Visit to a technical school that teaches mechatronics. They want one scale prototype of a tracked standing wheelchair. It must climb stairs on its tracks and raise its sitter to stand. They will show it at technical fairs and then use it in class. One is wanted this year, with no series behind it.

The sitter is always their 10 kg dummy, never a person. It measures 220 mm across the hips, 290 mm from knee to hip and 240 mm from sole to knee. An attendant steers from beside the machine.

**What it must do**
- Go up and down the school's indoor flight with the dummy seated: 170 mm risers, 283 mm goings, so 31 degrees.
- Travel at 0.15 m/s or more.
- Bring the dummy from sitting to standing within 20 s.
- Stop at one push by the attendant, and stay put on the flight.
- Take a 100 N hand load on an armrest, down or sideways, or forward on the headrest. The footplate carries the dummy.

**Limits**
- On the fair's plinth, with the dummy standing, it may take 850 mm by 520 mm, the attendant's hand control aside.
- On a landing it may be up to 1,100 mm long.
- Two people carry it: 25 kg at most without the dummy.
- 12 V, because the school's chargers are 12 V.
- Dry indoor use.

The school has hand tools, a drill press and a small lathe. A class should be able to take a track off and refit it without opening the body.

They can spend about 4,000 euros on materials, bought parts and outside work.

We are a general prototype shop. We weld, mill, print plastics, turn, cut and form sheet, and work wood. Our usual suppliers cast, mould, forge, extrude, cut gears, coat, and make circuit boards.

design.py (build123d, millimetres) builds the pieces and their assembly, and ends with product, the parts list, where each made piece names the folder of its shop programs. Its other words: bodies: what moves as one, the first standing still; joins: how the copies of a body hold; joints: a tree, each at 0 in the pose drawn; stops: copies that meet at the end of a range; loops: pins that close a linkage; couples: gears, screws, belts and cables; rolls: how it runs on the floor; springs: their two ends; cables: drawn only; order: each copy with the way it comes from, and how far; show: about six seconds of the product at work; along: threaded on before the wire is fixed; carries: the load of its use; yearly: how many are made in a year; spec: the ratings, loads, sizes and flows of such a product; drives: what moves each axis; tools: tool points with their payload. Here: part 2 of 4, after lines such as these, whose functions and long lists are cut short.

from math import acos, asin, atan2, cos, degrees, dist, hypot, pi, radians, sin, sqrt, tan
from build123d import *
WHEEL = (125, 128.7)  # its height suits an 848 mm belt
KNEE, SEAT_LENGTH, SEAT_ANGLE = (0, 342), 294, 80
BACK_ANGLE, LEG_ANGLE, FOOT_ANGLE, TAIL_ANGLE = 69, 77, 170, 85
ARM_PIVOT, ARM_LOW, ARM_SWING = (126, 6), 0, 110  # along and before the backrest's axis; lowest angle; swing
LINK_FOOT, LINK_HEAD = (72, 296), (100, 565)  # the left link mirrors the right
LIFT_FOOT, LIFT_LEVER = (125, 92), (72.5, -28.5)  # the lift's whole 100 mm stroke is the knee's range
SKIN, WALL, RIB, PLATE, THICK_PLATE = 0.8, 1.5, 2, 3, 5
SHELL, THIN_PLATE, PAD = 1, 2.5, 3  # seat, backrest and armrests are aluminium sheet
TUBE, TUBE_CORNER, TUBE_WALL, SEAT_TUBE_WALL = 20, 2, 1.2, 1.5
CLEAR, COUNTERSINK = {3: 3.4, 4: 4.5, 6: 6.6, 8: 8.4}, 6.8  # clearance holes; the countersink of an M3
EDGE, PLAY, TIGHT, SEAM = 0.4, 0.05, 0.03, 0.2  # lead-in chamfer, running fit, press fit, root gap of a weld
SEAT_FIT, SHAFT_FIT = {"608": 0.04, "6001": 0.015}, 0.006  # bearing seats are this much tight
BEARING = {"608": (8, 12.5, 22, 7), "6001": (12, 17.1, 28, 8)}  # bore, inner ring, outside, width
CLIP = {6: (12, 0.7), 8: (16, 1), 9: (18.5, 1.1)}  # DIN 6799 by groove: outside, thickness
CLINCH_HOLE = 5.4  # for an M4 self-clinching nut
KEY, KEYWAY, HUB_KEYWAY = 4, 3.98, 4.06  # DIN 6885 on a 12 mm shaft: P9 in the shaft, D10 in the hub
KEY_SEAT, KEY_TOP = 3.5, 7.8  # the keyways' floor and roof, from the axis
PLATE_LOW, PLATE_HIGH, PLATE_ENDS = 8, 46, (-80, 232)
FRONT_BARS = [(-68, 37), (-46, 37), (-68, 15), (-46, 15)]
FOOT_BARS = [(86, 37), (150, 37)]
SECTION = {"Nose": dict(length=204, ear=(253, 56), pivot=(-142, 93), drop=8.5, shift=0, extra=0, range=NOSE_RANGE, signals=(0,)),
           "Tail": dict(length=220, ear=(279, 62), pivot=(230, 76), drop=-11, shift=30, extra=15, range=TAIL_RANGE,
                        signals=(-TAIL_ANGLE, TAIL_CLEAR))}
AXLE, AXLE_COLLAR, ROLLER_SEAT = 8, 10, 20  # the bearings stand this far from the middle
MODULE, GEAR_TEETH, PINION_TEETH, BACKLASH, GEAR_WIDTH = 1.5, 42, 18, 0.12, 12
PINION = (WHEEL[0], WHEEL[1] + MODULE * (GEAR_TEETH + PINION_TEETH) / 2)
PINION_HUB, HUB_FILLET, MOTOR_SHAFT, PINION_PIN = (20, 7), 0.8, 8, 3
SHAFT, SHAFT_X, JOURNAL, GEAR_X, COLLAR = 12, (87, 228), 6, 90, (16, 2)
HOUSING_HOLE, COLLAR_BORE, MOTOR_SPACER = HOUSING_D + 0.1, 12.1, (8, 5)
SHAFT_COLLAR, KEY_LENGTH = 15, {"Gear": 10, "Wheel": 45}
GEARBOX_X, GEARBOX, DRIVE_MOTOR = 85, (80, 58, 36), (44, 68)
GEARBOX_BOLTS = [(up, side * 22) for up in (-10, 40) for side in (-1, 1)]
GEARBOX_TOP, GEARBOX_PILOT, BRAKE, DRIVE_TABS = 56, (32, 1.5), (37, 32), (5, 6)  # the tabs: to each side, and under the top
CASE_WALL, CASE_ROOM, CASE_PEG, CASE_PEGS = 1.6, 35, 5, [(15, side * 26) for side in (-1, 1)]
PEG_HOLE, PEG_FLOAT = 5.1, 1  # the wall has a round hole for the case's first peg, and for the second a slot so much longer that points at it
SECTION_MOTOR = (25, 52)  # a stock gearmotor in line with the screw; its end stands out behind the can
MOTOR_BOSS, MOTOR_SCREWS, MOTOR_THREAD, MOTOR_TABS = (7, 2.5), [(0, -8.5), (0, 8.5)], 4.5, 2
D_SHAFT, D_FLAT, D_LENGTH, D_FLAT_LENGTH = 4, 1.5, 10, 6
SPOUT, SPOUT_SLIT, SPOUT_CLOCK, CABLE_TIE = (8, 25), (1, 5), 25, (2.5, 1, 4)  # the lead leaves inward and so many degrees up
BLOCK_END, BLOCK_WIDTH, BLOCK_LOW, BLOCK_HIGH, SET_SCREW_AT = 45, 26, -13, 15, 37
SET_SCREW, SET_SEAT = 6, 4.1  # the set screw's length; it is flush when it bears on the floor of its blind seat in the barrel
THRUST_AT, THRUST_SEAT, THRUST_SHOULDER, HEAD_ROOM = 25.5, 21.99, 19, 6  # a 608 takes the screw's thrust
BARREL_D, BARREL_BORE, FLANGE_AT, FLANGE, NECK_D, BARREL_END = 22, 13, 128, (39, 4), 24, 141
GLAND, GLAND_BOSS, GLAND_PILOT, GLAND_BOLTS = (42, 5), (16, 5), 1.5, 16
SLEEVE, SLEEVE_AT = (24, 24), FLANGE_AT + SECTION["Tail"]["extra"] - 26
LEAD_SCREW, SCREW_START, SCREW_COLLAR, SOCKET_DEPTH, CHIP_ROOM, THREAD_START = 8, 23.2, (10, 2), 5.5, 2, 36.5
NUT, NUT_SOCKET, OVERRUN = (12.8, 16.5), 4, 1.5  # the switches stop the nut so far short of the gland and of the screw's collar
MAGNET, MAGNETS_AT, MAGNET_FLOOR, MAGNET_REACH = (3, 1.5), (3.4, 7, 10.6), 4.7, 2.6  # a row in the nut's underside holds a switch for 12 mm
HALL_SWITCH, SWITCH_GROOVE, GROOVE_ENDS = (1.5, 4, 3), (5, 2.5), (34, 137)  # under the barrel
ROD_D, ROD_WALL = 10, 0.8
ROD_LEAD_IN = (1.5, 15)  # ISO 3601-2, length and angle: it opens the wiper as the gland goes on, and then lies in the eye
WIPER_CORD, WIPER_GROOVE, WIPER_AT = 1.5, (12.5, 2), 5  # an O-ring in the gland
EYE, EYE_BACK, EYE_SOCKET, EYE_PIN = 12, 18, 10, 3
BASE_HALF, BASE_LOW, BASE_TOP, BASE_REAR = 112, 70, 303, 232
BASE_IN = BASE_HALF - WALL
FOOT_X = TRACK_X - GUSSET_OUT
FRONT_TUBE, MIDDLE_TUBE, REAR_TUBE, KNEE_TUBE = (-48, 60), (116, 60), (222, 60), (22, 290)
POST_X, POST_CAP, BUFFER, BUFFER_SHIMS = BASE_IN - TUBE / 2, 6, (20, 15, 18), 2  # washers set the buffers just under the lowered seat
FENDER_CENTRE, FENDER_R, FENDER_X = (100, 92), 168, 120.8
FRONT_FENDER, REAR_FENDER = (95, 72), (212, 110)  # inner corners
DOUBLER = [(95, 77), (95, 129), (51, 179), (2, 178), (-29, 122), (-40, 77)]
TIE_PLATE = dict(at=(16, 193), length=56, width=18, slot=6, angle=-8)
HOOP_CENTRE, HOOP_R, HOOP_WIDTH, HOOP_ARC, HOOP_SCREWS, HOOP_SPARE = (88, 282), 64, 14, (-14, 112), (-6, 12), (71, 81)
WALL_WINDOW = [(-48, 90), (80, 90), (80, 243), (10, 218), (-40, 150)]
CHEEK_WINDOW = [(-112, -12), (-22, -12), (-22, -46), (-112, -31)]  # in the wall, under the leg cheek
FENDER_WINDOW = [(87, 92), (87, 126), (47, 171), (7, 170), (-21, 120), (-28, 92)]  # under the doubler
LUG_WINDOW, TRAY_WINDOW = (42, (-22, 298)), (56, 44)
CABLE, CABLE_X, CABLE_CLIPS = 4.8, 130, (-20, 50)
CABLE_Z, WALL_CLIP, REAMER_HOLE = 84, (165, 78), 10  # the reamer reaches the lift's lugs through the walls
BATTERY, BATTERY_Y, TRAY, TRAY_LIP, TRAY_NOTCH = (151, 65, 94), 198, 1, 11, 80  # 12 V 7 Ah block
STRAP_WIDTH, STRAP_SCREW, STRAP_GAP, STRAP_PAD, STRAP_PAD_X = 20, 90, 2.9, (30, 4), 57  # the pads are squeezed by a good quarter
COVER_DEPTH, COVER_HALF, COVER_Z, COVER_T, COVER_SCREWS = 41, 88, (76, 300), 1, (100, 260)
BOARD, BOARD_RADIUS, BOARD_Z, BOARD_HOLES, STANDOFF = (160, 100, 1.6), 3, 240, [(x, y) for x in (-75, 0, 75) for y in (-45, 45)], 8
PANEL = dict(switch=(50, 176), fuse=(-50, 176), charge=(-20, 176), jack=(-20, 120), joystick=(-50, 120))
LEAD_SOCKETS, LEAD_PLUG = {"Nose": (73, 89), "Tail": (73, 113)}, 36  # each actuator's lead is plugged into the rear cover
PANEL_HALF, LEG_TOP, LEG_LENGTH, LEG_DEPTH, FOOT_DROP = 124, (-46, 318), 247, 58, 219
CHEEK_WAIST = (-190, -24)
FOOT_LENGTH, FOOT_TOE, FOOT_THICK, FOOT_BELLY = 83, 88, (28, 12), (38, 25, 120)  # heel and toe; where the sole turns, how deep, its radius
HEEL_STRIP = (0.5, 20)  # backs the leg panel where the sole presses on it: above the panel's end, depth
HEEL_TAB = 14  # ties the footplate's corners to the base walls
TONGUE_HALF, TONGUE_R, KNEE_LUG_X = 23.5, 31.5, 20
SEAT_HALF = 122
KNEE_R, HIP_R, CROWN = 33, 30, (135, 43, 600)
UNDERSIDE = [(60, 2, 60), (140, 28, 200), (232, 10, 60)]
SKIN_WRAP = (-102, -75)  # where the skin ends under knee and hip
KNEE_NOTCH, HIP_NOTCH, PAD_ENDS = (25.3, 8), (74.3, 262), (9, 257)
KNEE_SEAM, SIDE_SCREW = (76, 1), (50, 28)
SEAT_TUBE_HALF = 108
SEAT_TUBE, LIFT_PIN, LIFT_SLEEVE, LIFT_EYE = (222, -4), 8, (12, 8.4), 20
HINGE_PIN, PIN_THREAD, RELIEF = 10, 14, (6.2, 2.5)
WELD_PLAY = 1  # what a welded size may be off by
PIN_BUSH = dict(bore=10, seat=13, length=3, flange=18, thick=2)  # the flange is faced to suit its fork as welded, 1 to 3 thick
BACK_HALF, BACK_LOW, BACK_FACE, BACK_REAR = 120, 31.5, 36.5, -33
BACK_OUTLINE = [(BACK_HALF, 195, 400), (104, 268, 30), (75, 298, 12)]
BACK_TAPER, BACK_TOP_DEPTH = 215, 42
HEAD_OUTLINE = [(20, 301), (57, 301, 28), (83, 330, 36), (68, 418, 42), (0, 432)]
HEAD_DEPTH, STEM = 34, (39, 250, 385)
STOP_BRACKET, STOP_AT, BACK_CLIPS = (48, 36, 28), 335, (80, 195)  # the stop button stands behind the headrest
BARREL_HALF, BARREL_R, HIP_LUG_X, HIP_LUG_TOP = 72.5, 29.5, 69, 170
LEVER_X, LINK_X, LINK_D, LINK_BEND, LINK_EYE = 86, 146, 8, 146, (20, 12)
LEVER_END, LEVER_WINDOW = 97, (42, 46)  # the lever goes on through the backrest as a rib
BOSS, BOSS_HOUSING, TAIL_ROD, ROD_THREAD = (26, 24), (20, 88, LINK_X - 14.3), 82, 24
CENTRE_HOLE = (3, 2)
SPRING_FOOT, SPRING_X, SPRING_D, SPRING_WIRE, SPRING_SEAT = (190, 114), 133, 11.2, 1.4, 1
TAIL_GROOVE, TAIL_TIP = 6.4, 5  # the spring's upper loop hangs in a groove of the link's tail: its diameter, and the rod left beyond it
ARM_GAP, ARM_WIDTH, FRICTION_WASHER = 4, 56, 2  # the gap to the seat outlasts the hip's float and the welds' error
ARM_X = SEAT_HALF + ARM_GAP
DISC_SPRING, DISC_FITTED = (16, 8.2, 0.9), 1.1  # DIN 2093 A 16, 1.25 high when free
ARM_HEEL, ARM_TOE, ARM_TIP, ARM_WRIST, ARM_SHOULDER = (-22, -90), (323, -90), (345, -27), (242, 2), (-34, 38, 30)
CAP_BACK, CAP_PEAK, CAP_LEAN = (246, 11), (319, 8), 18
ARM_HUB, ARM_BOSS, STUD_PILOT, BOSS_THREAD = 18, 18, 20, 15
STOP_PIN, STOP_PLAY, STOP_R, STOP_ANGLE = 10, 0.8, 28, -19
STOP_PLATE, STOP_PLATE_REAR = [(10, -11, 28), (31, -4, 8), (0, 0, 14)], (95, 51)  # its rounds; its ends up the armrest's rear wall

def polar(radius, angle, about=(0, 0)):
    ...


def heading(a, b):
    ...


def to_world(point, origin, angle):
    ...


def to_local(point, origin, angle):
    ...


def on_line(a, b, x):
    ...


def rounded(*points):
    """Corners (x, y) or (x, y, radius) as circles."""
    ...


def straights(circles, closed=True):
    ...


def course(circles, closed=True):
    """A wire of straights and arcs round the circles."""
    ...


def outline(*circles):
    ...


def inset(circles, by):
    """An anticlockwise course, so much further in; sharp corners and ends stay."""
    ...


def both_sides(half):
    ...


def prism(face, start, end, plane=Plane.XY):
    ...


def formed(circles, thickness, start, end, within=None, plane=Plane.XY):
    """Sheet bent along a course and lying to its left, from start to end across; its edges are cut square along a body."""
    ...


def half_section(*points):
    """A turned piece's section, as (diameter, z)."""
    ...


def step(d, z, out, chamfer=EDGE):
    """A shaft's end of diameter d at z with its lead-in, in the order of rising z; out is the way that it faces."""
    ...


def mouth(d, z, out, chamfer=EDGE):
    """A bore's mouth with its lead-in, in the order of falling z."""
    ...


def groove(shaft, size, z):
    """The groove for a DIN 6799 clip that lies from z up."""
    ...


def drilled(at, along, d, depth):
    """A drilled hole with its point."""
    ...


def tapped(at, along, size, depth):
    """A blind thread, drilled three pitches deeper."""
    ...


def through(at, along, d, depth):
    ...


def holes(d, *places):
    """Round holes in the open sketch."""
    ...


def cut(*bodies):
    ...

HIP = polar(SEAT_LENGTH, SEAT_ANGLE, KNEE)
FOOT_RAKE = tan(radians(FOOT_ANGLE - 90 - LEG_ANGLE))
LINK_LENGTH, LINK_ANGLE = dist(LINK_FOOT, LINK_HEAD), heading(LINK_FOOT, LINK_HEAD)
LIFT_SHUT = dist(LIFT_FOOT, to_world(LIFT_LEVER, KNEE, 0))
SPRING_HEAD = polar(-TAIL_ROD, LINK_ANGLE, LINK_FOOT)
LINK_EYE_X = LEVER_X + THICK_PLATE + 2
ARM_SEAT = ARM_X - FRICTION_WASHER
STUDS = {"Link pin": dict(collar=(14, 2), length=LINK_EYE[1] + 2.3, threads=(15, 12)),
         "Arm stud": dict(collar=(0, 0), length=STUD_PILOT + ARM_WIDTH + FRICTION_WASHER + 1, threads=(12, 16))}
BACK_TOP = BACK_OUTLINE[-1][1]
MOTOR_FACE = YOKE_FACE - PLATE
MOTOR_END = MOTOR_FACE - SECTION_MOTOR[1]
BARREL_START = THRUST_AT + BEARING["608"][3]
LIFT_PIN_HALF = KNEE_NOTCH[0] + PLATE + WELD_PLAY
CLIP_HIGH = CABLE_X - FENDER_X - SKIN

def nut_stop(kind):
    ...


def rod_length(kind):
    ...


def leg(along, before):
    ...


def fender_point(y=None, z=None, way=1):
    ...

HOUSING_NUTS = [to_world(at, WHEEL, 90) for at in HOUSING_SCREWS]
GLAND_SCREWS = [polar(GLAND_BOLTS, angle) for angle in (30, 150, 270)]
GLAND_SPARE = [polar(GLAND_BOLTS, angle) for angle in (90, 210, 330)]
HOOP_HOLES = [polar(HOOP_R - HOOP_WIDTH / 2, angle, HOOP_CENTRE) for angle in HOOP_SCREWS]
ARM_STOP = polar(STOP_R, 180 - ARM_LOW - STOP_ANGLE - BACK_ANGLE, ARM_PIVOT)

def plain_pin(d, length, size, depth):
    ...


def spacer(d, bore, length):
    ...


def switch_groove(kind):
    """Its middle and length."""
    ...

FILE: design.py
def barrel(kind):
    extra, (flange, thick), (middle, length) = SECTION[kind]["extra"], FLANGE, switch_groove(kind)
    at, end = FLANGE_AT + extra, BARREL_END + extra
    with BuildPart() as tube:
        revolve(half_section(*step(BARREL_D - PLAY, BARREL_START, -1, 0.3), (BARREL_D - PLAY, at), (flange, at), (flange, at + thick),
                             (NECK_D, at + thick), (NECK_D, end), *mouth(BARREL_BORE, end, 1), (BARREL_BORE, BARREL_START + 1),
                             (THRUST_SHOULDER, BARREL_START + 1), (THRUST_SHOULDER, BARREL_START)), Axis.Z)
        cut(*[through((*place, at), (0, 0, 1), 3, thick) for place in GLAND_SCREWS],
            through((BLOCK_HIGH - SET_SCREW, 0, SET_SCREW_AT), (1, 0, 0), SET_SEAT, SET_SCREW))
        with BuildSketch(Plane((SWITCH_GROOVE[1] - BARREL_D / 2, 0, middle), x_dir=(0, 0, 1), z_dir=(-1, 0, 0))):
            SlotOverall(length, SWITCH_GROOVE[0])
        extrude(amount=flange, mode=Mode.SUBTRACT)
    return tube.part


def make_nose_barrel():
    return barrel("Nose")


def make_tail_barrel():
    return barrel("Tail")


def make_barrel_sleeve():
    return spacer(SLEEVE[0], BARREL_D + 0.1, SLEEVE[1])


def make_gland():
    (flange, thick), (boss, length) = GLAND, GLAND_BOSS
    with BuildPart() as gland:
        revolve(half_section((BARREL_BORE - PLAY, -GLAND_PILOT), (BARREL_BORE - PLAY, 0), (flange, 0), *step(flange, thick, 1), (boss, thick),
                             *step(boss, thick + length, 1), *mouth(ROD_D + 0.1, thick + length, 1), (ROD_D + 0.1, -GLAND_PILOT)), Axis.Z)
        cut(through((0, 0, WIPER_AT), (0, 0, 1), *WIPER_GROOVE))
        cut(*[through((*at, 0), (0, 0, 1), CLEAR[3], thick) for at in GLAND_SCREWS],
            *[through((*at, 0), (0, 0, 1), 2.5, thick) for at in GLAND_SPARE])
    return gland.part


def d_profile(play):
    """The gearmotor's shaft with its flat."""
    return (Face(Wire.make_circle((D_SHAFT + play) / 2)) & Pos(D_FLAT + play / 2 - D_SHAFT, 0) * Face.make_rect(2 * D_SHAFT, 2 * D_SHAFT)).faces()[0]


def screw_blank(kind):
    (collar, wide), relief, journal, tip = SCREW_COLLAR, RELIEF[0], BEARING["608"][0] + SHAFT_FIT, nut_stop(kind) - 0.5
    return half_section((0, SCREW_START), *step(journal, SCREW_START, -1, 0.3), *groove(journal, 6, THRUST_AT - CLIP[6][1] - PLAY),
                        (journal, BARREL_START), (collar, BARREL_START), (collar, BARREL_START + wide), (relief, BARREL_START + wide),
                        (relief, THREAD_START), (LEAD_SCREW, THREAD_START), *step(LEAD_SCREW, tip, 1, 0.8), (0, tip))


def lead_screw(kind):
    with BuildPart() as screw:
        revolve(screw_blank(kind), Axis.Z)
        cut(prism(d_profile(PLAY), SCREW_START, SCREW_START + SOCKET_DEPTH), drilled((0, 0, SCREW_START), (0, 0, 1), 2 * D_FLAT, SOCKET_DEPTH + CHIP_ROOM))
    return screw.part


def make_nose_screw():
    return lead_screw("Nose")


def make_tail_screw():
    return lead_screw("Tail")


def make_lead_nut():
    d, length = NUT
    with BuildPart() as nut:
        revolve(half_section(*step(d, 0, -1, 0.3), (d, length), (ROD_D + 0.1, length), (ROD_D + 0.1, length - NUT_SOCKET),
                             (LEAD_SCREW, length - NUT_SOCKET), (LEAD_SCREW, 0)), Axis.Z)
        cut(*[through((-MAGNET_FLOOR, 0, at), (-1, 0, 0), MAGNET[0] + 0.1, d) for at in MAGNETS_AT])
    return nut.part


def push_rod(kind):
    length, bore, (lead, angle) = rod_length(kind), ROD_D - 2 * ROD_WALL, ROD_LEAD_IN
    with BuildPart() as rod:
        revolve(half_section((bore, 0), (ROD_D, 0), (ROD_D, length - lead), (ROD_D - 2 * lead * tan(radians(angle)), length), (bore, length)), Axis.Z)
        cut(through((0, -ROD_D, length - EYE_SOCKET / 2), (0, 1, 0), EYE_PIN, 2 * ROD_D))
    return rod.part


def make_nose_rod():
    return push_rod("Nose")


def make_tail_rod():
    return push_rod("Tail")


def rod_eye_outline():
    return outline((-EYE / 2, -EYE_BACK), (EYE / 2, -EYE_BACK), (0, 0, EYE / 2))


def make_rod_eye():
    with BuildPart() as eye:
        with BuildSketch(Plane.XZ):
            add(rod_eye_outline())
        extrude(amount=EYE / 2, both=True)
        cut(through((0, 0, -EYE_BACK), (0, 0, 1), ROD_D + 0.1, EYE_SOCKET), through((0, -EYE, 0), (0, 1, 0), AXLE, 2 * EYE),
            through((0, -EYE, EYE_SOCKET / 2 - EYE_BACK), (0, 1, 0), EYE_PIN - 0.02, 2 * EYE))
    return eye.part


# ================================================================ base
def square_tube(length, wall=TUBE_WALL):
    with BuildPart() as tube:
        with BuildSketch():
            RectangleRounded(TUBE, TUBE, TUBE_CORNER)
            RectangleRounded(TUBE - 2 * wall, TUBE - 2 * wall, TUBE_CORNER - wall, mode=Mode.SUBTRACT)
        extrude(amount=length / 2, both=True)
        cut(through((0, 0, 0), (0, -1, 0), 3, TUBE))  # vent for welding
    return tube.part


def make_track_tube():
    return square_tube(2 * (FOOT_X - PLATE))


def make_knee_tube():
    return square_tube(2 * BASE_IN)


def make_bottom_tube():
    return square_tube(2 * BASE_HALF)


def make_top_tube():
    return square_tube(2 * (BASE_IN - TUBE))


def make_post():
    with BuildPart() as post:
        add(square_tube(BASE_TOP - BASE_LOW))
        cut(*[through((0, 0, z - (BASE_TOP + BASE_LOW) / 2), (1, 0, 0), 3.3, TUBE) for z in COVER_SCREWS])
    return post.part


def make_post_cap():
    with BuildPart() as cap:
        with BuildSketch():
            RectangleRounded(TUBE, TUBE, TUBE_CORNER)
            holes(6, (0, 0))
        extrude(amount=POST_CAP)
    return cap.part


def chassis_foot(bars, tube):
    left, right = min(bars[0][0], tube[0] - 4) - 8, max(bars[1][0], tube[0] + 4) + 8
    low, top = bars[0][1] - 6.5, tube[1] + TUBE / 2 + 2
    with BuildPart() as foot:
        with BuildSketch():
            add(outline(*rounded((left, low, 3), (right, low, 3), (right, PLATE_HIGH, 3), (tube[0] + 11.5, top, 2), (tube[0] - 14, top, 2),
                                 (left, PLATE_HIGH, 3))))
            holes(CLEAR[4], *bars)
        extrude(amount=PLATE)
    return foot.part


def make_front_foot():
    return chassis_foot(FRONT_BARS[:2], FRONT_TUBE)


def make_rear_foot():
    return chassis_foot(FOOT_BARS, MIDDLE_TUBE)


def arc_wall(corner_at, start, end):
    """A sector of the fenders' circle, from a corner."""
    middle = polar(FENDER_R, heading(FENDER_CENTRE, start) + (heading(FENDER_CENTRE, end) - heading(FENDER_CENTRE, start)) % 360 / 2, FENDER_CENTRE)
    return Face(Wire([Edge.make_line(corner_at, start), Edge.make_three_point_arc(start, middle, end), Edge.make_line(end, corner_at)]))


def front_fender_ends():
    return fender_point(y=FRONT_FENDER[0]), fender_point(z=FRONT_FENDER[1], way=-1)


def rear_fender_ends():
    return fender_point(z=REAR_FENDER[1]), fender_point(y=REAR_FENDER[0])


def make_base_wall():
    locating, clocking = (to_world(peg, PINION, 90) for peg in CASE_PEGS)
    with BuildPart() as wall:
        with BuildSketch():
            add(outline(leg(-LEG_LENGTH, -SKIN), (FRONT_TUBE[0] - TUBE, BASE_LOW), (BASE_REAR, BASE_LOW), (BASE_REAR, BASE_TOP),
                        (KNEE_TUBE[0] - 10, BASE_TOP - 1), leg(-SKIN, -SKIN)))
            add(arc_wall(REAR_FENDER, *rear_fender_ends()))
            with Locations(LINK_FOOT):
                Circle(BOSS_HOUSING[0] / 2 + 5)
            add(outline(*rounded(*[(*p, 8) for p in WALL_WINDOW])), mode=Mode.SUBTRACT)
            add(outline(*rounded(*[(*leg(*p), 8) for p in CHEEK_WINDOW])), mode=Mode.SUBTRACT)
            holes(HOUSING_HOLE, WHEEL)
            holes(BOSS_HOUSING[0] + SEAM, LINK_FOOT)
            holes(REAMER_HOLE, LIFT_FOOT)
            holes(CLINCH_HOLE, *HOUSING_NUTS)
            holes(PEG_HOLE, locating)
            with Locations(clocking):
                SlotCenterToCenter(PEG_FLOAT, PEG_HOLE, rotation=heading(locating, clocking), mode=Mode.SUBTRACT)
            holes(CLEAR[4], *HOOP_HOLES, *[to_world(p, PINION, 90) for p in GEARBOX_BOLTS])
        extrude(amount=WALL)
    return wall.part


def make_front_fender():
    with BuildPart() as fender:
        with BuildSketch():
            add(arc_wall(FRONT_FENDER, *front_fender_ends()))
            add(outline(*rounded(*[(*p, 5) for p in FENDER_WINDOW])), mode=Mode.SUBTRACT)
        extrude(amount=SKIN, dir=(0, 0, 1))
    return fender.part


def make_rear_fender():
    with BuildPart() as fender:
        extrude(arc_wall(REAR_FENDER, *rear_fender_ends()), SKIN, dir=(0, 0, 1))
    return fender.part


def fender_rim(start, end):
    """A strip rolled to the fenders' circle, with the short flats that the rolls leave."""
    first, last = heading(FENDER_CENTRE, start) + 2, heading(FENDER_CENTRE, end) - 2
    ends = [polar(flat, angle + 90, polar(FENDER_R, angle, FENDER_CENTRE)) for flat, angle in ((-4, first), (4, last))]
    with BuildPart() as rim:
        add(formed([ends[0], (*FENDER_CENTRE, FENDER_R), ends[1]], SKIN, 0, FENDER_X - SKIN - BASE_HALF))
    return rim.part


def make_front_fender_rim():
    return fender_rim(*front_fender_ends())


def make_rear_fender_rim():
    return fender_rim(*rear_fender_ends())


def make_fender_doubler():
    with BuildPart() as doubler:
        extrude(outline(*rounded(*[(*p, 3) for p in DOUBLER])), SKIN, dir=(0, 0, 1))
    return doubler.part


def make_tie_plate():
    with BuildPart() as plate:
        with BuildSketch():
            RectangleRounded(TIE_PLATE["length"], TIE_PLATE["width"], 2)
            SlotOverall(TIE_PLATE["length"] - 12, TIE_PLATE["slot"], mode=Mode.SUBTRACT)
        extrude(amount=RIB)
    return plate.part


def make_guard_hoop():
    with BuildPart() as hoop:
        with BuildSketch():
            SlotArc(Edge.make_three_point_arc(*[polar(HOOP_R - HOOP_WIDTH / 2, a, HOOP_CENTRE)
                                                for a in (HOOP_ARC[0], sum(HOOP_ARC) / 2, HOOP_ARC[1])]), HOOP_WIDTH)
            holes(4, *HOOP_HOLES)
            holes(CLEAR[4], *[polar(HOOP_R - HOOP_WIDTH / 2, angle, HOOP_CENTRE) for angle in HOOP_SPARE])
        extrude(amount=THICK_PLATE)
    return hoop.part


def make_lift_lug():
    y, top = MIDDLE_TUBE[0], MIDDLE_TUBE[1] + TUBE / 2
    with BuildPart() as lug:
        with BuildSketch():
            add(outline((y - TUBE / 2, top), (y + TUBE / 2, top), (y + TUBE / 2, top - TUBE + 2), (y + TUBE, top - TUBE + 2), (*LIFT_FOOT, 12)))
            holes(LIFT_PIN, LIFT_FOOT)
        extrude(amount=PLATE)
    return lug.part


def make_lift_pin():
    half = LIFT_PIN_HALF
    with BuildPart() as pin:
        revolve(half_section((0, -half - 3), *step(12, -half - 3, -1), (12, -half), (LIFT_PIN - 0.1, -half), *groove(LIFT_PIN - 0.1, 6, half),
                             *step(LIFT_PIN - 0.1, half + 3, 1), (0, half + 3)), Axis.Z)
    return pin.part


def make_lift_sleeve():
    return spacer(*LIFT_SLEEVE, KNEE_NOTCH[0] - LIFT_EYE / 2 - WELD_PLAY)


def make_battery_tray():
    """Its lips hold the battery fore and aft."""
    front, rear = (BATTERY_Y + end * (BATTERY[1] / 2 + 2 * TRAY) for end in (-1, 1))
    with BuildPart() as tray:
        add(formed(rounded((front, TRAY_LIP), (front, 0, 2 * TRAY), (rear, 0, 2 * TRAY), (rear, TRAY_LIP)), TRAY, -BASE_IN, BASE_IN, plane=Plane.YZ))
        with BuildSketch():
            with Locations((-BASE_IN, BASE_REAR), (BASE_IN, BASE_REAR)):
                Rectangle(2 * (BASE_IN - TRAY_NOTCH), 2 * TUBE + 1)
            with Locations((-STRAP_SCREW, BATTERY_Y), (STRAP_SCREW, BATTERY_Y)):
                Circle(CLINCH_HOLE / 2)
            with Locations((0, BATTERY_Y)), GridLocations(TRAY_WINDOW[0] + 14, 0, 2, 1):
                RectangleRounded(*TRAY_WINDOW, 8)
        extrude(amount=TRAY_LIP, mode=Mode.SUBTRACT)
    return tray.part


def make_battery_pad():
    return flat_plate(STRAP_PAD[0], -STRAP_WIDTH / 2, STRAP_WIDTH / 2, STRAP_PAD[1])


def make_battery_strap():
    half, high = BATTERY[0] / 2 + 0.5, BATTERY[2] + STRAP_GAP
    with BuildPart() as strap:
        add(formed(rounded((-STRAP_SCREW - 8, 0), (-half, 0, 2 * TRAY), (-half, high, TRAY), (half, high, TRAY), (half, 0, 2 * TRAY),
                           (STRAP_SCREW + 8, 0)),
                   TRAY, -STRAP_WIDTH / 2, STRAP_WIDTH / 2, plane=Plane.XZ))
        cut(*[through((side * STRAP_SCREW, 0, 0), (0, 0, 1), CLEAR[4], TRAY) for side in (-1, 1)])
    return strap.part


def make_rear_cover():
    """x runs across, y up and z to the rear."""
    half, deep, (low, high) = COVER_HALF - COVER_T, COVER_DEPTH - COVER_T, COVER_Z
    with BuildPart() as cover:
        add(formed(rounded((-BASE_IN, 0), (-half, 0, 2.5), (-half, deep, 1.5), (half, deep, 1.5), (half, 0, 2.5), (BASE_IN, 0)), COVER_T, -high, -low,
                   plane=Plane.XZ))
        with BuildSketch():
            for d, places in ((CLEAR[4], [(side * POST_X, z) for side in (-1, 1) for z in COVER_SCREWS]),
                              (4.2, [(x, BOARD_Z + y) for x, y in BOARD_HOLES]),
                              (12.2, [PANEL["fuse"], PANEL["charge"], PANEL["joystick"]]),
                              (12.2, both_sides([*LEAD_SOCKETS.values()])), (8.2, [PANEL["jack"]])):
                with Locations(*places):
                    Circle(d / 2)
            with Locations(PANEL["switch"]):
                Rectangle(19.2, 12.9)
            with Locations((0, BOARD_Z)), GridLocations(16, 40, 8, 2):  # vents behind the bridges
                SlotOverall(28, 4, rotation=90)
        extrude(amount=COVER_DEPTH, mode=Mode.SUBTRACT)
    return cover.part


def make_control_board():
    with BuildPart() as board:
        with BuildSketch():
            RectangleRounded(*BOARD[:2], BOARD_RADIUS)
            holes(3.2, *BOARD_HOLES)
        extrude(amount=BOARD[2])
    return board.part


# ================================================================ leg panel and footplate
def flat_plate(width, start, end, thickness=SKIN):
    with BuildPart() as plate:
        with BuildSketch(), Locations((0, (start + end) / 2)):
            Rectangle(width, end - start)
        extrude(amount=thickness)
    return plate.part


def make_leg_panel():
    return flat_plate(2 * PANEL_HALF, -LEG_LENGTH, 0)


def make_leg_cap():
    return flat_plate(PANEL_HALF - KNEE_LUG_X - PLATE, SKIN, LEG_DEPTH)

def make_heel_strip():
    return flat_plate(2 * BASE_IN, SKIN, HEEL_STRIP[1], WALL)


def make_heel_tab():
    return flat_plate(PANEL_HALF - SKIN - BASE_HALF, SKIN, HEEL_TAB, WALL)


def make_leg_cheek():
    with BuildPart() as cheek:
        extrude(outline(*rounded((-LEG_LENGTH, -SKIN), (-LEG_LENGTH, CHEEK_WAIST[1], 20), (*CHEEK_WAIST, 80), (-SKIN, -LEG_DEPTH), (-SKIN, -SKIN))),
                SKIN, dir=(0, 0, 1))
    return cheek.part


def make_knee_lug():
    (y, z), half = KNEE_TUBE, TUBE / 2
    with BuildPart() as lug:
        with BuildSketch():
            add(outline(leg(0, -SKIN), leg(-60, -SKIN), (y - half, z - half), (y - half, z + half), (y + half, z + half), (*KNEE, TONGUE_R - SKIN),
                        leg(2, -SKIN - 1)))
            holes(PIN_BUSH["seat"], KNEE)
            holes(*LUG_WINDOW)
        extrude(amount=PLATE)
    return lug.part


def make_knee_tongue():
    rear = polar(-8, 90, polar(TONGUE_R, 0, KNEE))
    with BuildPart() as tongue:
        add(formed([(rear[0] + 0.5, rear[1]), (*KNEE, TONGUE_R), leg(1, 0)], SKIN, -TONGUE_HALF, TONGUE_HALF))
    return tongue.part


def foot_plan(by=0):
    """The footplate from above: x runs across, y forward from the leg panel."""
    heel, toe = PANEL_HALF - 1, FOOT_TOE
    return inset(rounded((heel - by, PLAY), (heel - 10, 45, 90), (toe, FOOT_LENGTH, 4), (-toe, FOOT_LENGTH, 4), (10 - heel, 45, 90),
                         (by - heel, PLAY)), by)


def foot_sole(lift=0):
    """The footplate's underside from the side."""
    (heel, toe), (at, depth, radius) = FOOT_THICK, FOOT_BELLY
    return rounded((heel * FOOT_RAKE + PLAY, lift - heel), (at, lift - depth, radius), (FOOT_LENGTH + 1, lift - toe))


def make_foot_top():
    with BuildPart() as top:
        extrude(outline(*foot_plan()), SKIN, dir=(0, 0, -1))
    return top.part


def make_foot_rim():
    above = prism(outline(*foot_sole(SKIN + 0.06), (FOOT_LENGTH + 1, 0), (2 * PLAY, 0)), -PANEL_HALF, PANEL_HALF, Plane.YZ)
    with BuildPart() as rim:
        add(formed(foot_plan(), WALL, -2 * FOOT_THICK[0], -SKIN, above))
    return rim.part


def make_foot_rib():
    toe = FOOT_LENGTH - WALL
    with BuildPart() as rib:
        with BuildSketch():
            add(outline(*foot_sole(SKIN + 0.06), (FOOT_LENGTH + 1, -SKIN), (2 * PLAY, -SKIN)))
            with Locations((toe + 10, 0)):
                Rectangle(20, 100, mode=Mode.SUBTRACT)
        extrude(amount=SKIN)
    return rib.part


def make_foot_sole():
    with BuildPart() as sole:
        add(formed(foot_sole(), SKIN, -PANEL_HALF, PANEL_HALF, prism(outline(*foot_plan()), -50, 0), Plane.YZ))
    return sole.part


# ================================================================ seat; x runs from the knee to the hip, y toward the sitter, z across
def seat_top(by=0):
    along, high, radius = CROWN
    return inset([(SEAT_LENGTH, 0, HIP_R), (along, high - radius, radius), (0, 0, KNEE_R)], by)


def seat_side():
    points = [(20, -KNEE_R), *UNDERSIDE, (SEAT_LENGTH - 25, -HIP_R)]
    return outline(*seat_top(SHELL), *rounded(*points)[1:-1])


def make_seat_skin():
    (tongue, knee_end), (barrel, hip_end), (knee, hip) = KNEE_NOTCH, HIP_NOTCH, SKIN_WRAP
    with BuildPart() as skin:
        add(formed([polar(-4, hip + 90, polar(HIP_R, hip, (SEAT_LENGTH, 0))), *seat_top(), polar(4, knee + 90, polar(KNEE_R, knee))], SHELL,
                   -SEAT_HALF, SEAT_HALF))
        knee_roll = outline((-50, -50), (20, -50), (20, 0), (knee_end, 0), (knee_end, 50), (-50, 50))
        cut(prism(knee_roll, -tongue, tongue))
        cut(prism(outline((hip_end, -50), (SEAT_LENGTH + 50, -50), (SEAT_LENGTH + 50, 50), (hip_end, 50)), -barrel, barrel))
        at, wide = KNEE_SEAM
        cut(*[prism(knee_roll, side * at - wide / 2, side * at + wide / 2) for side in (-1, 1)])
    return skin.part


def make_seat_pad():
    with BuildPart() as pad:
        add(formed([crown_at(PAD_ENDS[1], -PAD), seat_top(-PAD)[1], crown_at(PAD_ENDS[0], -PAD)], PAD, 1 - SEAT_HALF, SEAT_HALF - 1))
    return pad.part


def crown_at(along, by):
    start, end = straights(seat_top(by), closed=False)[along < CROWN[0]]
    return along, on_line(start, end, along)


def make_seat_side():
    with BuildPart() as side:
        with BuildSketch():
            add(seat_side())
            holes(HINGE_PIN, (0, 0), (SEAT_LENGTH, 0))
            holes(CLEAR[4], SIDE_SCREW)
        extrude(amount=RIB)
    return side.part


def make_seat_tube():
    return square_tube(2 * SEAT_TUBE_HALF, SEAT_TUBE_WALL)


def make_hip_wall():
    return flat_plate(2 * HIP_NOTCH[0], -HIP_R + 6, crown_at(HIP_NOTCH[1], SHELL)[1], SHELL)


def tube_notch(at=SEAT_TUBE):
    return Pos(*at) * Face.make_rect(TUBE + SEAM, TUBE + SEAM)


def make_seat_rib():
    end = HIP_NOTCH[1] - SHELL
    with BuildPart() as rib:
        with BuildSketch():
            add(outline(*seat_top(SHELL), (*LIFT_LEVER, 12), (135, -75, -60)))
            with Locations((end + 50, 0)):
                Rectangle(100, 100, mode=Mode.SUBTRACT)
            add(tube_notch(), mode=Mode.SUBTRACT)
            holes(HINGE_PIN, (0, 0))
            holes(LIFT_PIN, LIFT_LEVER)
            with Locations((150, 16)):
                SlotOverall(80, 18, mode=Mode.SUBTRACT)
        extrude(amount=PLATE)
    return rib.part


def make_hip_cheek():
    start = SEAT_TUBE[0] - 16
    with BuildPart() as cheek:
        with BuildSketch():
            add(outline(*seat_top(SHELL)[:2], (0, 0, KNEE_R - SHELL), (SEAT_TUBE[0] - 100, SEAT_TUBE[1] - 100, -90)))
            with Locations((start - 150, 0)):
                Rectangle(300, 120, mode=Mode.SUBTRACT)
            add(tube_notch(), mode=Mode.SUBTRACT)
            holes(HINGE_PIN, (SEAT_LENGTH, 0))
        extrude(amount=RIB)
    return cheek.part


def make_hinge_pin():
    return plain_pin(HINGE_PIN, 2 * SEAT_HALF, 6, PIN_THREAD)


# ================================================================ backrest and headrest; faces have x across, y along the back, z toward the sitter
def back_outline():
    return rounded(*both_sides([(BACK_HALF, BACK_LOW), *BACK_OUTLINE]))


def head_outline():
    return rounded(*both_sides(HEAD_OUTLINE[:-1] + [(*HEAD_OUTLINE[-1], 200)]))


def back_rear(lift=0):
    """The backrest's rear face from the side."""
    top = (BACK_TOP + 2, BACK_FACE - BACK_TOP_DEPTH + lift)
    return rounded((BACK_LOW - 1, BACK_REAR + lift), (BACK_TAPER, BACK_REAR + lift, 60), top)


def face_plate(circles, thickness):
    with BuildPart() as plate:
        extrude(outline(*circles), thickness, dir=(0, 0, 1))
    return plate.part


def make_back_panel():
    return face_plate(back_outline(), SHELL)


def make_back_pad():
    return face_plate(back_outline(), PAD)


def make_head_panel():
    return face_plate(head_outline(), SHELL)


def make_head_pad():
    return face_plate(head_outline(), PAD)


def make_back_shell():
    with BuildPart() as shell:
        add(formed(back_rear(), SHELL, -PANEL_HALF, PANEL_HALF, prism(outline(*back_outline()), -50, 50), Plane.YZ))
        with Locations(*[(side * (LEVER_X + THICK_PLATE / 2), BACK_LOW, BACK_REAR) for side in (-1, 1)]):
            Box(THICK_PLATE + SEAM, 2 * (LEVER_END - BACK_LOW) + SEAM, 10, mode=Mode.SUBTRACT)
    return shell.part


def make_back_rim():
    front = BACK_FACE - SHELL
    before = prism(outline(*back_rear(SHELL + 0.08), (BACK_TOP + 2, 50), (BACK_LOW - 1, 50)), -PANEL_HALF, PANEL_HALF, Plane.YZ)
    with BuildPart() as rim:
        add(formed(back_outline(), SHELL, -50, front, before))
        cut(*[through((-PANEL_HALF, *at), (1, 0, 0), d + 3 * SEAM, 2 * PANEL_HALF) for at, d in ((ARM_PIVOT, ARM_BOSS), (ARM_STOP, STOP_PIN))])
        with Locations((0, BACK_TOP, front)):
            Box(STEM[0] + 2 * SEAM, 10, 2 * THICK_PLATE, mode=Mode.SUBTRACT)
    return rim.part


def make_back_cap():
    return flat_plate(BACK_HALF - SHELL - HIP_LUG_X - PLATE, BACK_REAR + SHELL, BACK_FACE - SHELL, SHELL)


def make_head_rim():
    with BuildPart() as rim:
        add(formed(head_outline(), SHELL, 0, HEAD_DEPTH))
    return rim.part


def make_head_stem():
    return flat_plate(*STEM, THICK_PLATE)


def make_back_rib():
    """Takes the foot of the headrest's stem across to the rim"""
    half = on_line(*[corner_at[1::-1] for corner_at in BACK_OUTLINE[:2]], STEM[1]) - SHELL - SEAM
    rear = on_line(*straights(back_rear(SHELL + SEAM), closed=False)[1], STEM[1])
    return flat_plate(2 * half, rear, BACK_FACE - SHELL, SHELL)


def make_stop_bracket():
    half, deep, high = STOP_BRACKET[0] / 2, *STOP_BRACKET[1:]
    with BuildPart() as bracket:
        add(formed(rounded((-half, 0), (-half, deep, WALL), (half, deep, WALL), (half, 0)), WALL, -high / 2, high / 2, plane=Plane.XZ))
        cut(through((0, 0, deep), (0, 0, 1), 16.2, WALL))
    return bracket.part


def make_hip_lug():
    front, rear = BACK_FACE - SHELL, BACK_REAR + SHELL
    with BuildPart() as lug:
        with BuildSketch():
            add(outline((0, 0, BARREL_R - SHELL), (BACK_LOW, rear), (HIP_LUG_TOP, rear), (HIP_LUG_TOP, front), (BACK_LOW, front)))
            with Locations((BACK_LOW + 32, (front + rear) / 2)):
                RectangleRounded(56, 42, 10, mode=Mode.SUBTRACT)
            holes(PIN_BUSH["seat"], (0, 0))
            holes(ARM_BOSS + SEAM, ARM_PIVOT)
            holes(STOP_PIN + SEAM, ARM_STOP)
        extrude(amount=PLATE)
    return lug.part


def make_hip_barrel():
    with BuildPart() as shell:
        add(formed([(BACK_LOW - SEAM, BACK_FACE), (0, 0, BARREL_R), (BACK_LOW - SEAM, BACK_REAR)], SHELL, -BARREL_HALF, BARREL_HALF))
    return shell.part


def make_link_lever():
    head, start, front = to_local(LINK_HEAD, HIP, BACK_ANGLE), BACK_LOW + SHELL, BACK_FACE - SHELL
    with BuildPart() as lever:
        with BuildSketch():
            add(outline((LEVER_END, front), (start, front), (start, BACK_REAR), (0, BACK_REAR), (*head, 11), (LEVER_END, BACK_REAR - 3)))
            with Locations(((start + LEVER_END) / 2, (front + BACK_REAR) / 2)):
                RectangleRounded(*LEVER_WINDOW, 8, mode=Mode.SUBTRACT)
            holes(CLEAR[8], head)
        extrude(amount=THICK_PLATE)
    return lever.part


def threaded_end(journal, shoulder, end):
    """An M8 end with its relief, beyond a journal."""
    return [*step(journal, shoulder, 1, 0.3), (RELIEF[0], shoulder), (RELIEF[0], shoulder + RELIEF[1]), (8, shoulder + RELIEF[1]),
            *step(8, end, 1, 0.8), (0, end)]


def stud(name):
    """A journal between two M8 ends; its inner shoulder lies at z = 0."""
    (collar, wide), length, pin = STUDS[name]["collar"], STUDS[name]["length"], HINGE_PIN - PLAY
    first, second = STUDS[name]["threads"]
    inner = [(d, -z) for d, z in reversed(threaded_end(collar or pin, 0, first))]
    with BuildPart() as part:
        revolve(half_section(*inner, *([(collar, wide), (pin, wide)] if collar else []), *threaded_end(pin, length, length + second)), Axis.Z)
    return part.part


def make_link_pin():
    return stud("Link pin")


def make_arm_stud():
    return stud("Arm stud")


def make_arm_boss():
    with BuildPart() as boss:
        add(through((0, 0, HIP_LUG_X - 2), (0, 0, 1), ARM_BOSS, ARM_SEAT - HIP_LUG_X + 2))
        cut(through((0, 0, ARM_SEAT), (0, 0, -1), HINGE_PIN, STUD_PILOT), tapped((0, 0, ARM_SEAT - STUD_PILOT), (0, 0, -1), 8, BOSS_THREAD))
    return boss.part


def make_boss_plate():
    """Backs the rim where the armrest's boss and stop pin pass through it"""
    front, start = BACK_FACE - SHELL, ARM_STOP[0] - STOP_PIN
    with BuildPart() as plate:
        with BuildSketch():
            add(outline((start, front), (start, ARM_STOP[1] - STOP_PIN), (*ARM_PIVOT, ARM_BOSS / 2 + 5), (ARM_PIVOT[0] + STOP_PIN, front)))
            holes(ARM_BOSS + SEAM, ARM_PIVOT)
            holes(STOP_PIN + SEAM, ARM_STOP)
        extrude(amount=PLATE)
    return plate.part


def make_stop_pin():
    with BuildPart() as pin:
        add(through((0, 0, HIP_LUG_X - 2), (0, 0, 1), STOP_PIN, ARM_X + 7 - HIP_LUG_X))
    return pin.part


# ================================================================ links
def link_course():
    """x runs from the boss to the eye, y inward."""
    inward, end = LINK_X - LINK_EYE_X - LINK_EYE[1] / 2, LINK_LENGTH - LINK_EYE[0] / 2
    return rounded((2, 0), (LINK_BEND, 0, 20), (end - 20, inward, 20), (end, inward))


def tail_course():
    return rounded((-2, 0), (-TAIL_ROD, 0, 10), (-TAIL_ROD, LINK_X - SPRING_X + SPRING_SEAT + TAIL_TIP))


def bent_rod(circles, d=LINK_D):
    path = course(circles, closed=False)
    with BuildPart() as rod:
        with BuildSketch(Plane(path.position_at(0), z_dir=path.tangent_at(0))):
            Circle(d / 2)
        sweep(path=path)
    return rod.part


def make_link_rod():
    return bent_rod(link_course())


def make_link_tail():
    rod = bent_rod(tail_course())
    with BuildPart() as tail:
        add(rod)
        with BuildSketch(Plane((-TAIL_ROD, LINK_X - SPRING_X, 0), z_dir=(0, 1, 0))):
            Circle(LINK_D)
            holes(TAIL_GROOVE, (0, 0))
        extrude(amount=SPRING_SEAT, both=True, mode=Mode.SUBTRACT)
    return tail.part


def make_link_eye():
    return spacer(LINK_EYE[0], HINGE_PIN, LINK_EYE[1])


def make_link_boss():
    (d, length), clip = BOSS, BOSS_HOUSING[1] - PIN_BUSH["thick"] - 0.2 - CLIP[8][1] - PLAY
    face, pin = LINK_X - length / 2, HINGE_PIN - PLAY
    with BuildPart() as boss:
        revolve(half_section((0, clip - 2), *step(pin, clip - 2, -1), *groove(pin, 8, clip), (pin, face), *step(d, face, -1, 1),
                             *step(d, face + length, 1, 1), (0, face + length)), Axis.Z)
        cut(through((-d, 0, LINK_X), (1, 0, 0), LINK_D, 2 * d), drilled((0, 0, face + length), (0, 0, -1), *CENTRE_HOLE))
    return boss.part


def make_boss_housing():
    d, start, end = BOSS_HOUSING
    return spacer(d, PIN_BUSH["seat"], end - start)


def make_boss_stay():
    """Holds the boss housing's inner end from the knee tube"""
    (y, z), reach_round = KNEE_TUBE, TUBE / 2 + 5
    with BuildPart() as stay:
        with BuildSketch():
            add(outline((y, z - reach_round), (*LINK_FOOT, BOSS_HOUSING[0] / 2 + 4), (y, z + reach_round)))
            add(tube_notch(KNEE_TUBE), mode=Mode.SUBTRACT)
            holes(BOSS_HOUSING[0] + SEAM, LINK_FOOT)
        extrude(amount=PLATE)
    return stay.part


def make_spring_stud():
    seat, clip = SPRING_X - SPRING_SEAT, SPRING_X + SPRING_SEAT
    with BuildPart() as stud:
        revolve(half_section((0, BASE_HALF), (12, BASE_HALF), (12, seat), (LINK_D - PLAY, seat), *groove(LINK_D - PLAY, 6, clip),
                             *step(LINK_D - PLAY, clip + 2.5, 1), (0, clip + 2.5)), Axis.Z)
    return stud.part


# ================================================================ armrests; x runs forward from the pivot, y up, z across
def arm_corners():
    return [ARM_HEEL, ARM_TOE, ARM_TIP, ARM_WRIST, ARM_SHOULDER]


def stop_slot():
    spare = degrees(STOP_PLAY / 2 / STOP_R)
    arc = [polar(STOP_R, STOP_ANGLE - spare - (ARM_SWING - 2 * spare) * k / 2) for k in range(3)]
    return SlotArc(Edge.make_three_point_arc(*arc), STOP_PIN + STOP_PLAY, mode=Mode.PRIVATE)


def arm_side(with_slot):
    corners = [(*p[:2], p[2] if len(p) > 2 else 2) if p != ARM_WRIST else p for p in arm_corners()]
    with BuildPart() as side:
        with BuildSketch():
            add(outline(*rounded(*corners)))
            holes(ARM_HUB + SEAM, (0, 0))
            if with_slot:
                add(stop_slot(), mode=Mode.SUBTRACT)
        extrude(amount=SHELL)
    return side.part


def make_arm_outer_side():
    return arm_side(False)


def make_arm_inner_side():
    return arm_side(True)


def make_stop_plate():
    up = heading(ARM_HEEL, ARM_SHOULDER)
    rear = [polar(SHELL + SEAM, up - 90, polar(along, up, ARM_HEEL)) for along in STOP_PLATE_REAR]
    with BuildPart() as plate:
        with BuildSketch():
            add(outline(*rear, *STOP_PLATE))
            add(stop_slot(), mode=Mode.SUBTRACT)
            holes(ARM_HUB + SEAM, (0, 0))
        extrude(amount=PLATE)
    return plate.part


ARM_SEAM = polar(80, heading(ARM_HEEL, ARM_SHOULDER), ARM_HEEL)


def make_arm_lower_band():
    with BuildPart() as band:
        add(formed(rounded(ARM_SEAM, (*ARM_HEEL, 2), (*ARM_TOE, 2), polar(-0.6, heading(ARM_TOE, ARM_TIP), ARM_TIP)), SHELL, SHELL - ARM_WIDTH / 2,
                   ARM_WIDTH / 2 - SHELL))
    return band.part


def make_arm_upper_band():
    with BuildPart() as band:
        add(formed(rounded(ARM_WRIST, ARM_SHOULDER, ARM_SEAM), SHELL, SHELL - ARM_WIDTH / 2, ARM_WIDTH / 2 - SHELL))
    return band.part


def facet_plane(side):
    """A side facet of the armrest's raised end: it stands on the side plate's edge and leans in. Its z points toward +z on both sides."""
    along = Vector(*polar(1, heading(ARM_WRIST, ARM_TIP)), 0)
    up = Vector(-along.Y, along.X, 0) * cos(radians(CAP_LEAN)) + Vector(0, 0, -side * sin(radians(CAP_LEAN)))
    return Plane((*ARM_WRIST, side * ARM_WIDTH / 2), x_dir=along,
                 z_dir=along.cross(up)).shift_origin(Vector(*ARM_WRIST, side * ARM_WIDTH / 2) + up * 0.3)


def make_arm_facet():
    stretch = lambda p: (p[0], p[1] / cos(radians(CAP_LEAN)) - 0.3)
    top = [stretch(to_local(p, ARM_WRIST, heading(ARM_WRIST, ARM_TIP))) for p in (CAP_PEAK, CAP_BACK)]
    with BuildPart() as facet:
        extrude(outline((0.3, 0), (dist(ARM_WRIST, ARM_TIP) - 0.6, 0), *top), SHELL, dir=(0, 0, 1))
    return facet.part


def make_arm_cap():
    half, rise = ARM_WIDTH / 2 - SHELL / cos(radians(CAP_LEAN)) - 0.1, 40
    across = Plane((*ARM_WRIST, 0), x_dir=(0, 0, -1), z_dir=(*polar(1, heading(ARM_WRIST, ARM_TIP)), 0))
    between = prism(outline(*both_sides([(half, -5), (half, 0), (half - rise * tan(radians(CAP_LEAN)), rise)])), -10, 130, across)
    start, end = polar(0.7, heading(ARM_TIP, CAP_PEAK), ARM_TIP), polar(-1, heading(CAP_BACK, ARM_WRIST), ARM_WRIST)
    with BuildPart() as cap:
        add(formed(rounded(start, (*CAP_PEAK, 2), (*CAP_BACK, 2), end), SHELL, -ARM_WIDTH, ARM_WIDTH, between))
    return cap.part


def make_arm_hub():
    return spacer(ARM_HUB, HINGE_PIN, ARM_WIDTH)


# ================================================================ bought parts
def screw(size, length, head="cap"):
    d, high, socket = {"cap": {3: (5.5, 3, 2.5), 4: (7, 4, 3)}, "button": {3: (5.7, 1.65, 2), 4: (7.6, 2.2, 2.5), 6: (10.5, 3.3, 4)},
                       "sunk": {3: (6.7, 0, 2)}, "set": {4: (4, 0, 2)}, "pan": {4.2: (8, 3.4, 2.5)}}[head][size]
    top = {"cap": [(size, 0), (d, 0), *step(d, high, 1, 0.3)], "sunk": [(size, (size - d) / 2), (d, 0)], "set": [(size, 0)]}.get(
        head, [(size, 0), (d, 0), (d, 0.15 * high), (0.85 * d, 0.6 * high), (0.55 * d, high)])
    with BuildPart() as part:
        revolve(half_section((0, -length), *step(size, -length, -1, 0.12 * size), *top, (0, high)), Axis.Z)
        with BuildSketch(Plane.XY.offset(high)):
            RegularPolygon(socket / 2, 6, major_radius=False)
        extrude(amount=-0.35 * size, mode=Mode.SUBTRACT)
    return part.part


def nut(high, collar=0, bore=8, flats=13):
    with BuildPart() as part:
        with BuildSketch():
            RegularPolygon(flats / 2, 6, major_radius=False)
        extrude(amount=high)
        revolve(half_section((0, 0), (flats, 0), (flats * 1.2, 0.08 * flats), (flats * 1.2, high - 0.08 * flats), (flats, high), (0, high)), Axis.Z,
                mode=Mode.INTERSECT)
        if collar:
            add(through((0, 0, high), (0, 0, 1), flats - 1, collar))
        cut(through((0, 0, 0), (0, 0, 1), bore, high + collar))
    return part.part


def inner_ring(size):
    bore, ring, _, width = BEARING[size]
    return spacer(ring, bore, width)


def outer_ring(size):
    _, ring, outside, width = BEARING[size]
    with BuildPart() as part:
        revolve(half_section((ring + 0.5, 0), *step(outside, 0, -1, 0.3), *step(outside, width, 1, 0.3), (ring + 0.5, width)), Axis.Z)
    return part.part


def clip(size):
    outside, thick = CLIP[size]
    with BuildPart() as part:
        with BuildSketch():
            Circle(outside / 2)
            holes(size, (0, 0))
            add(outline((0, -0.4 * size), (outside, -0.65 * size), (outside, 0.65 * size), (0, 0.4 * size)), mode=Mode.SUBTRACT)
        extrude(amount=thick)
    return part.part


def key(name):
    with BuildPart() as part:
        with BuildSketch(Plane((KEY_SEAT, 0, 0), x_dir=(0, 0, 1), z_dir=(1, 0, 0))):
            SlotOverall(KEY_LENGTH[name], KEY)
        extrude(amount=KEY)
    return part.part


def stepped(*steps, bore=0):
    """A round part from (diameter, from, to)."""
    with BuildPart() as part:
        add([through((0, 0, start), (0, 0, 1), d, end - start) for d, start, end in steps])
        if bore:
            cut(through((0, 0, -100), (0, 0, 1), bore, 200))
    return part.part


def drive_tabs(top, d):
    """Two blade terminals, on the side that faces the middle of the chair."""
    aside, under = DRIVE_TABS
    return [Solid.make_box(5, 0.8, 7, Plane((top - under - 2.5, side * aside - 0.4, -GEARBOX[2] / 2 - d / 2 - 4))) for side in (-1, 1)]


def make_drive_motor():
    """x points up from the output shaft, z out of the mounting face."""
    (high, wide, deep), (d, length) = GEARBOX, DRIVE_MOTOR
    with BuildPart() as motor:
        with BuildSketch(), Locations((GEARBOX_TOP - high / 2, 0)):
            RectangleRounded(high, wide, 6)
        extrude(amount=-deep)
        add([through((GEARBOX_TOP, 0, -deep / 2), (1, 0, 0), d, length), through((0, 0, 0), (0, 0, 1), *GEARBOX_PILOT), *drive_tabs(GEARBOX_TOP + length, d)])
        cut(through((0, 0, -20), (0, 0, 1), MOTOR_SHAFT + 0.1, 25), through((0, 0, -20), (0, 0, 1), 14.2, 4.2),
            *[through((*at, -10), (0, 0, 1), 4, 10) for at in GEARBOX_BOLTS])
    return motor.part


def make_drive_brake():
    """On the motor's tail end: friction plate, armature and magnet."""
    (d, length), foot, axis = BRAKE, GEARBOX_TOP + DRIVE_MOTOR[1], -GEARBOX[2] / 2
    with BuildPart() as brake:
        add([through((foot + start, 0, axis), (1, 0, 0), size, end - start) for size, start, end in ((d, 0, 3), (d - 8, 3, 6), (d, 6, length))])
        add(drive_tabs(foot + length, d))
    return brake.part


def make_drive_motor_shaft():
    end = GEAR_X + GEAR_WIDTH + PINION_HUB[1] - GEARBOX_X
    with BuildPart() as shaft:
        add(stepped((MOTOR_SHAFT - 0.02, -19.9, end), (14, -19.9, -15.9)))
        cut(through((-MOTOR_SHAFT, 0, end - PINION_HUB[1] / 2), (1, 0, 0), PINION_PIN, 2 * MOTOR_SHAFT))
    return shaft.part


def make_section_motor():
    boss, high = MOTOR_BOSS
    with BuildPart() as motor:
        add(stepped((SECTION_MOTOR[0], MOTOR_END, MOTOR_FACE), (boss - PLAY, MOTOR_FACE, MOTOR_FACE + high)))
        add([Solid.make_box(0.5, 2, MOTOR_TABS, Plane((x - 0.25, -1, MOTOR_END - MOTOR_TABS))) for x in (-2, 2)])
        cut(stepped((D_SHAFT + 0.1, MOTOR_FACE - 8, MOTOR_FACE + high), (8.2, MOTOR_FACE - 8, MOTOR_FACE - 5)),
            *[through((*at, MOTOR_FACE), (0, 0, -1), 3, MOTOR_THREAD) for at in MOTOR_SCREWS])
    return motor.part


def make_section_motor_shaft():
    tip = MOTOR_FACE + D_LENGTH
    with BuildPart() as shaft:
        add([stepped((D_SHAFT, MOTOR_FACE - 7.9, tip - D_FLAT_LENGTH), (8, MOTOR_FACE - 7.9, MOTOR_FACE - 5.1)), prism(d_profile(0), tip - D_FLAT_LENGTH, tip)])
    return shaft.part


def make_hall_switch():
    with BuildPart() as switch:
        Box(*HALL_SWITCH, align=(Align.MAX, Align.CENTER, Align.CENTER))
    return switch.part


def make_disc_spring():
    """As fitted; its inner edge lies on z = 0."""
    outside, bore, thick = DISC_SPRING
    with BuildPart() as disc:
        revolve(half_section((bore, 0), (outside, DISC_FITTED - thick), (outside, DISC_FITTED), (bore, thick)), Axis.Z)
    return disc.part


def make_tube_plug():
    with BuildPart() as plug:
        for size, corner, reach in ((TUBE, TUBE_CORNER, 3), (TUBE - 2 * SEAT_TUBE_WALL + 0.06, TUBE_CORNER - SEAT_TUBE_WALL, -10)):
            with BuildSketch():
                RectangleRounded(size, size, corner)
            extrude(amount=reach)
        cut(through((0, 0, 0), (0, 0, -1), 14, 10))
    return plug.part


def make_cable_clip():
    """Its pad lies on z = 0; the cable runs along x."""
    with BuildPart() as clip:
        Box(12, 12, 1.5, align=(Align.CENTER, Align.CENTER, Align.MIN))
        with BuildSketch(Plane.YZ):
            add(outline((-2, 1), (2, 1), (0, CLIP_HIGH, CABLE / 2 + 1.3)))
            holes(CABLE, (0, CLIP_HIGH))
            with Locations((0, CLIP_HIGH + CABLE / 2)):
                Rectangle(0.7 * CABLE, CABLE, mode=Mode.SUBTRACT)
        extrude(amount=3, both=True)
    return clip.part


def make_cable_tie():
    """Drawn tight round a cap's spout; its head lies on +x."""
    wide, thick, head = CABLE_TIE
    with BuildPart() as tie:
        with BuildSketch():
            Circle(SPOUT[0] / 2 + thick)
            with Locations(((SPOUT[0] + head) / 2, 0)):
                RectangleRounded(head, head, 0.5)
            holes(SPOUT[0], (0, 0))
        extrude(amount=wide)
    return tie.part


def make_lead_socket():
    """With its plug."""
    with BuildPart() as socket:
        add(stepped((10, -14, -8), (12, -8, 0), (15, 0, 2), (14.5, 2, 14), (12, 14, LEAD_PLUG - 8), (8, LEAD_PLUG - 8, LEAD_PLUG)))
    return socket.part


def make_wiper():
    with BuildPart() as ring:
        Torus((ROD_D + WIPER_CORD) / 2, WIPER_CORD / 2)
    return ring.part


def make_lift_actuator():
    """x runs from the rear pin to the rod, y toward the motor."""
    with BuildPart() as case:
        add(through((-10, 0, 0), (1, 0, 0), LIFT_EYE, 26))
        with BuildSketch(Plane.YZ.offset(15)), Locations((20, 0)):
            SlotOverall(80, 40)
        extrude(amount=30)
        with BuildSketch(Plane.YZ.offset(45)):
            RectangleRounded(36, 32, 9)
        extrude(amount=150)
        add(through((45, 40, 0), (1, 0, 0), 38, 80))
        cut(through((0, 0, -LIFT_EYE), (0, 0, 1), LIFT_PIN, 2 * LIFT_EYE), through((60, 0, 0), (1, 0, 0), 24.2, 108),
            through((60, 0, 0), (1, 0, 0), LIFT_EYE + 0.2, 140))
    return case.part


def make_lift_rod():
    with BuildPart() as rod:
        add([through((60 - LIFT_SHUT, 0, 0), (1, 0, 0), LIFT_EYE, LIFT_SHUT - 50), through((60 - LIFT_SHUT, 0, 0), (1, 0, 0), 24, 8)])
        cut(through((0, 0, -LIFT_EYE), (0, 0, 1), LIFT_PIN, 2 * LIFT_EYE))
    return rod.part


def make_link_spring():
    """As fitted, its coils as a tube; x runs from the stud to the link's tail."""
    length, loop = dist(SPRING_FOOT, SPRING_HEAD) - (LINK_D - TAIL_GROOVE) / 2, (LINK_D + SPRING_WIRE) / 2 + PLAY
    with BuildPart() as spring:
        add(through((6, 0, 0), (1, 0, 0), SPRING_D, length - 12))
        cut(through((6, 0, 0), (1, 0, 0), LINK_D, length - 12))
        add([bent_rod([(7, loop), (0, 0, loop), (4, -loop)], SPRING_WIRE), bent_rod([(length - 7, -loop), (length, 0, loop), (length - 4, loop)], SPRING_WIRE)])
    return spring.part


def make_battery():
    length, wide, high = BATTERY
    with BuildPart() as battery:
        with BuildSketch():
            RectangleRounded(length, wide, 3)
        extrude(amount=high)
        add([Solid.make_box(8, 4.8, 5, Plane((length / 2 - 18, side * 22 - 2.4, high))) for side in (-1, 1)])
    return battery.part


def make_main_switch():
    with BuildPart() as switch:
        add([Solid.make_box(19, 12.7, 11, Plane((-9.5, -6.35, -11))), Solid.make_box(21, 15, 2, Plane((-10.5, -7.5, 0)))])
        add([Solid.make_box(0.8, 4.8, 6.1, Plane((x - 0.4, -2.4, -17.1))) for x in (-3.5, 3.5)])
        add(prism(outline(*both_sides([(9.5, -6), (10.1, -COVER_T - 0.6), (10.1, -COVER_T - PLAY)])), -2, 2, Plane.XZ))  # snap barbs
        add(prism(outline((-8.3, 2), (8.3, 2), (8.3, 5), (-8.3, 3)), -5, 5, Plane.XZ))
    return switch.part


def make_fuse_holder():
    return stepped((10, -30, -9), (12, -9, 0), (15, 0, 3), (12, 3, 12))


def make_charge_socket():
    with BuildPart() as socket:
        add(stepped((6.5, -13, -8), (8, -8, 0), (10, 0, 2)))
        cut(through((0, 0, -9), (0, 0, 1), 5.6, 11))
        add(through((0, 0, -9), (0, 0, 1), 2, 9))
    return socket.part
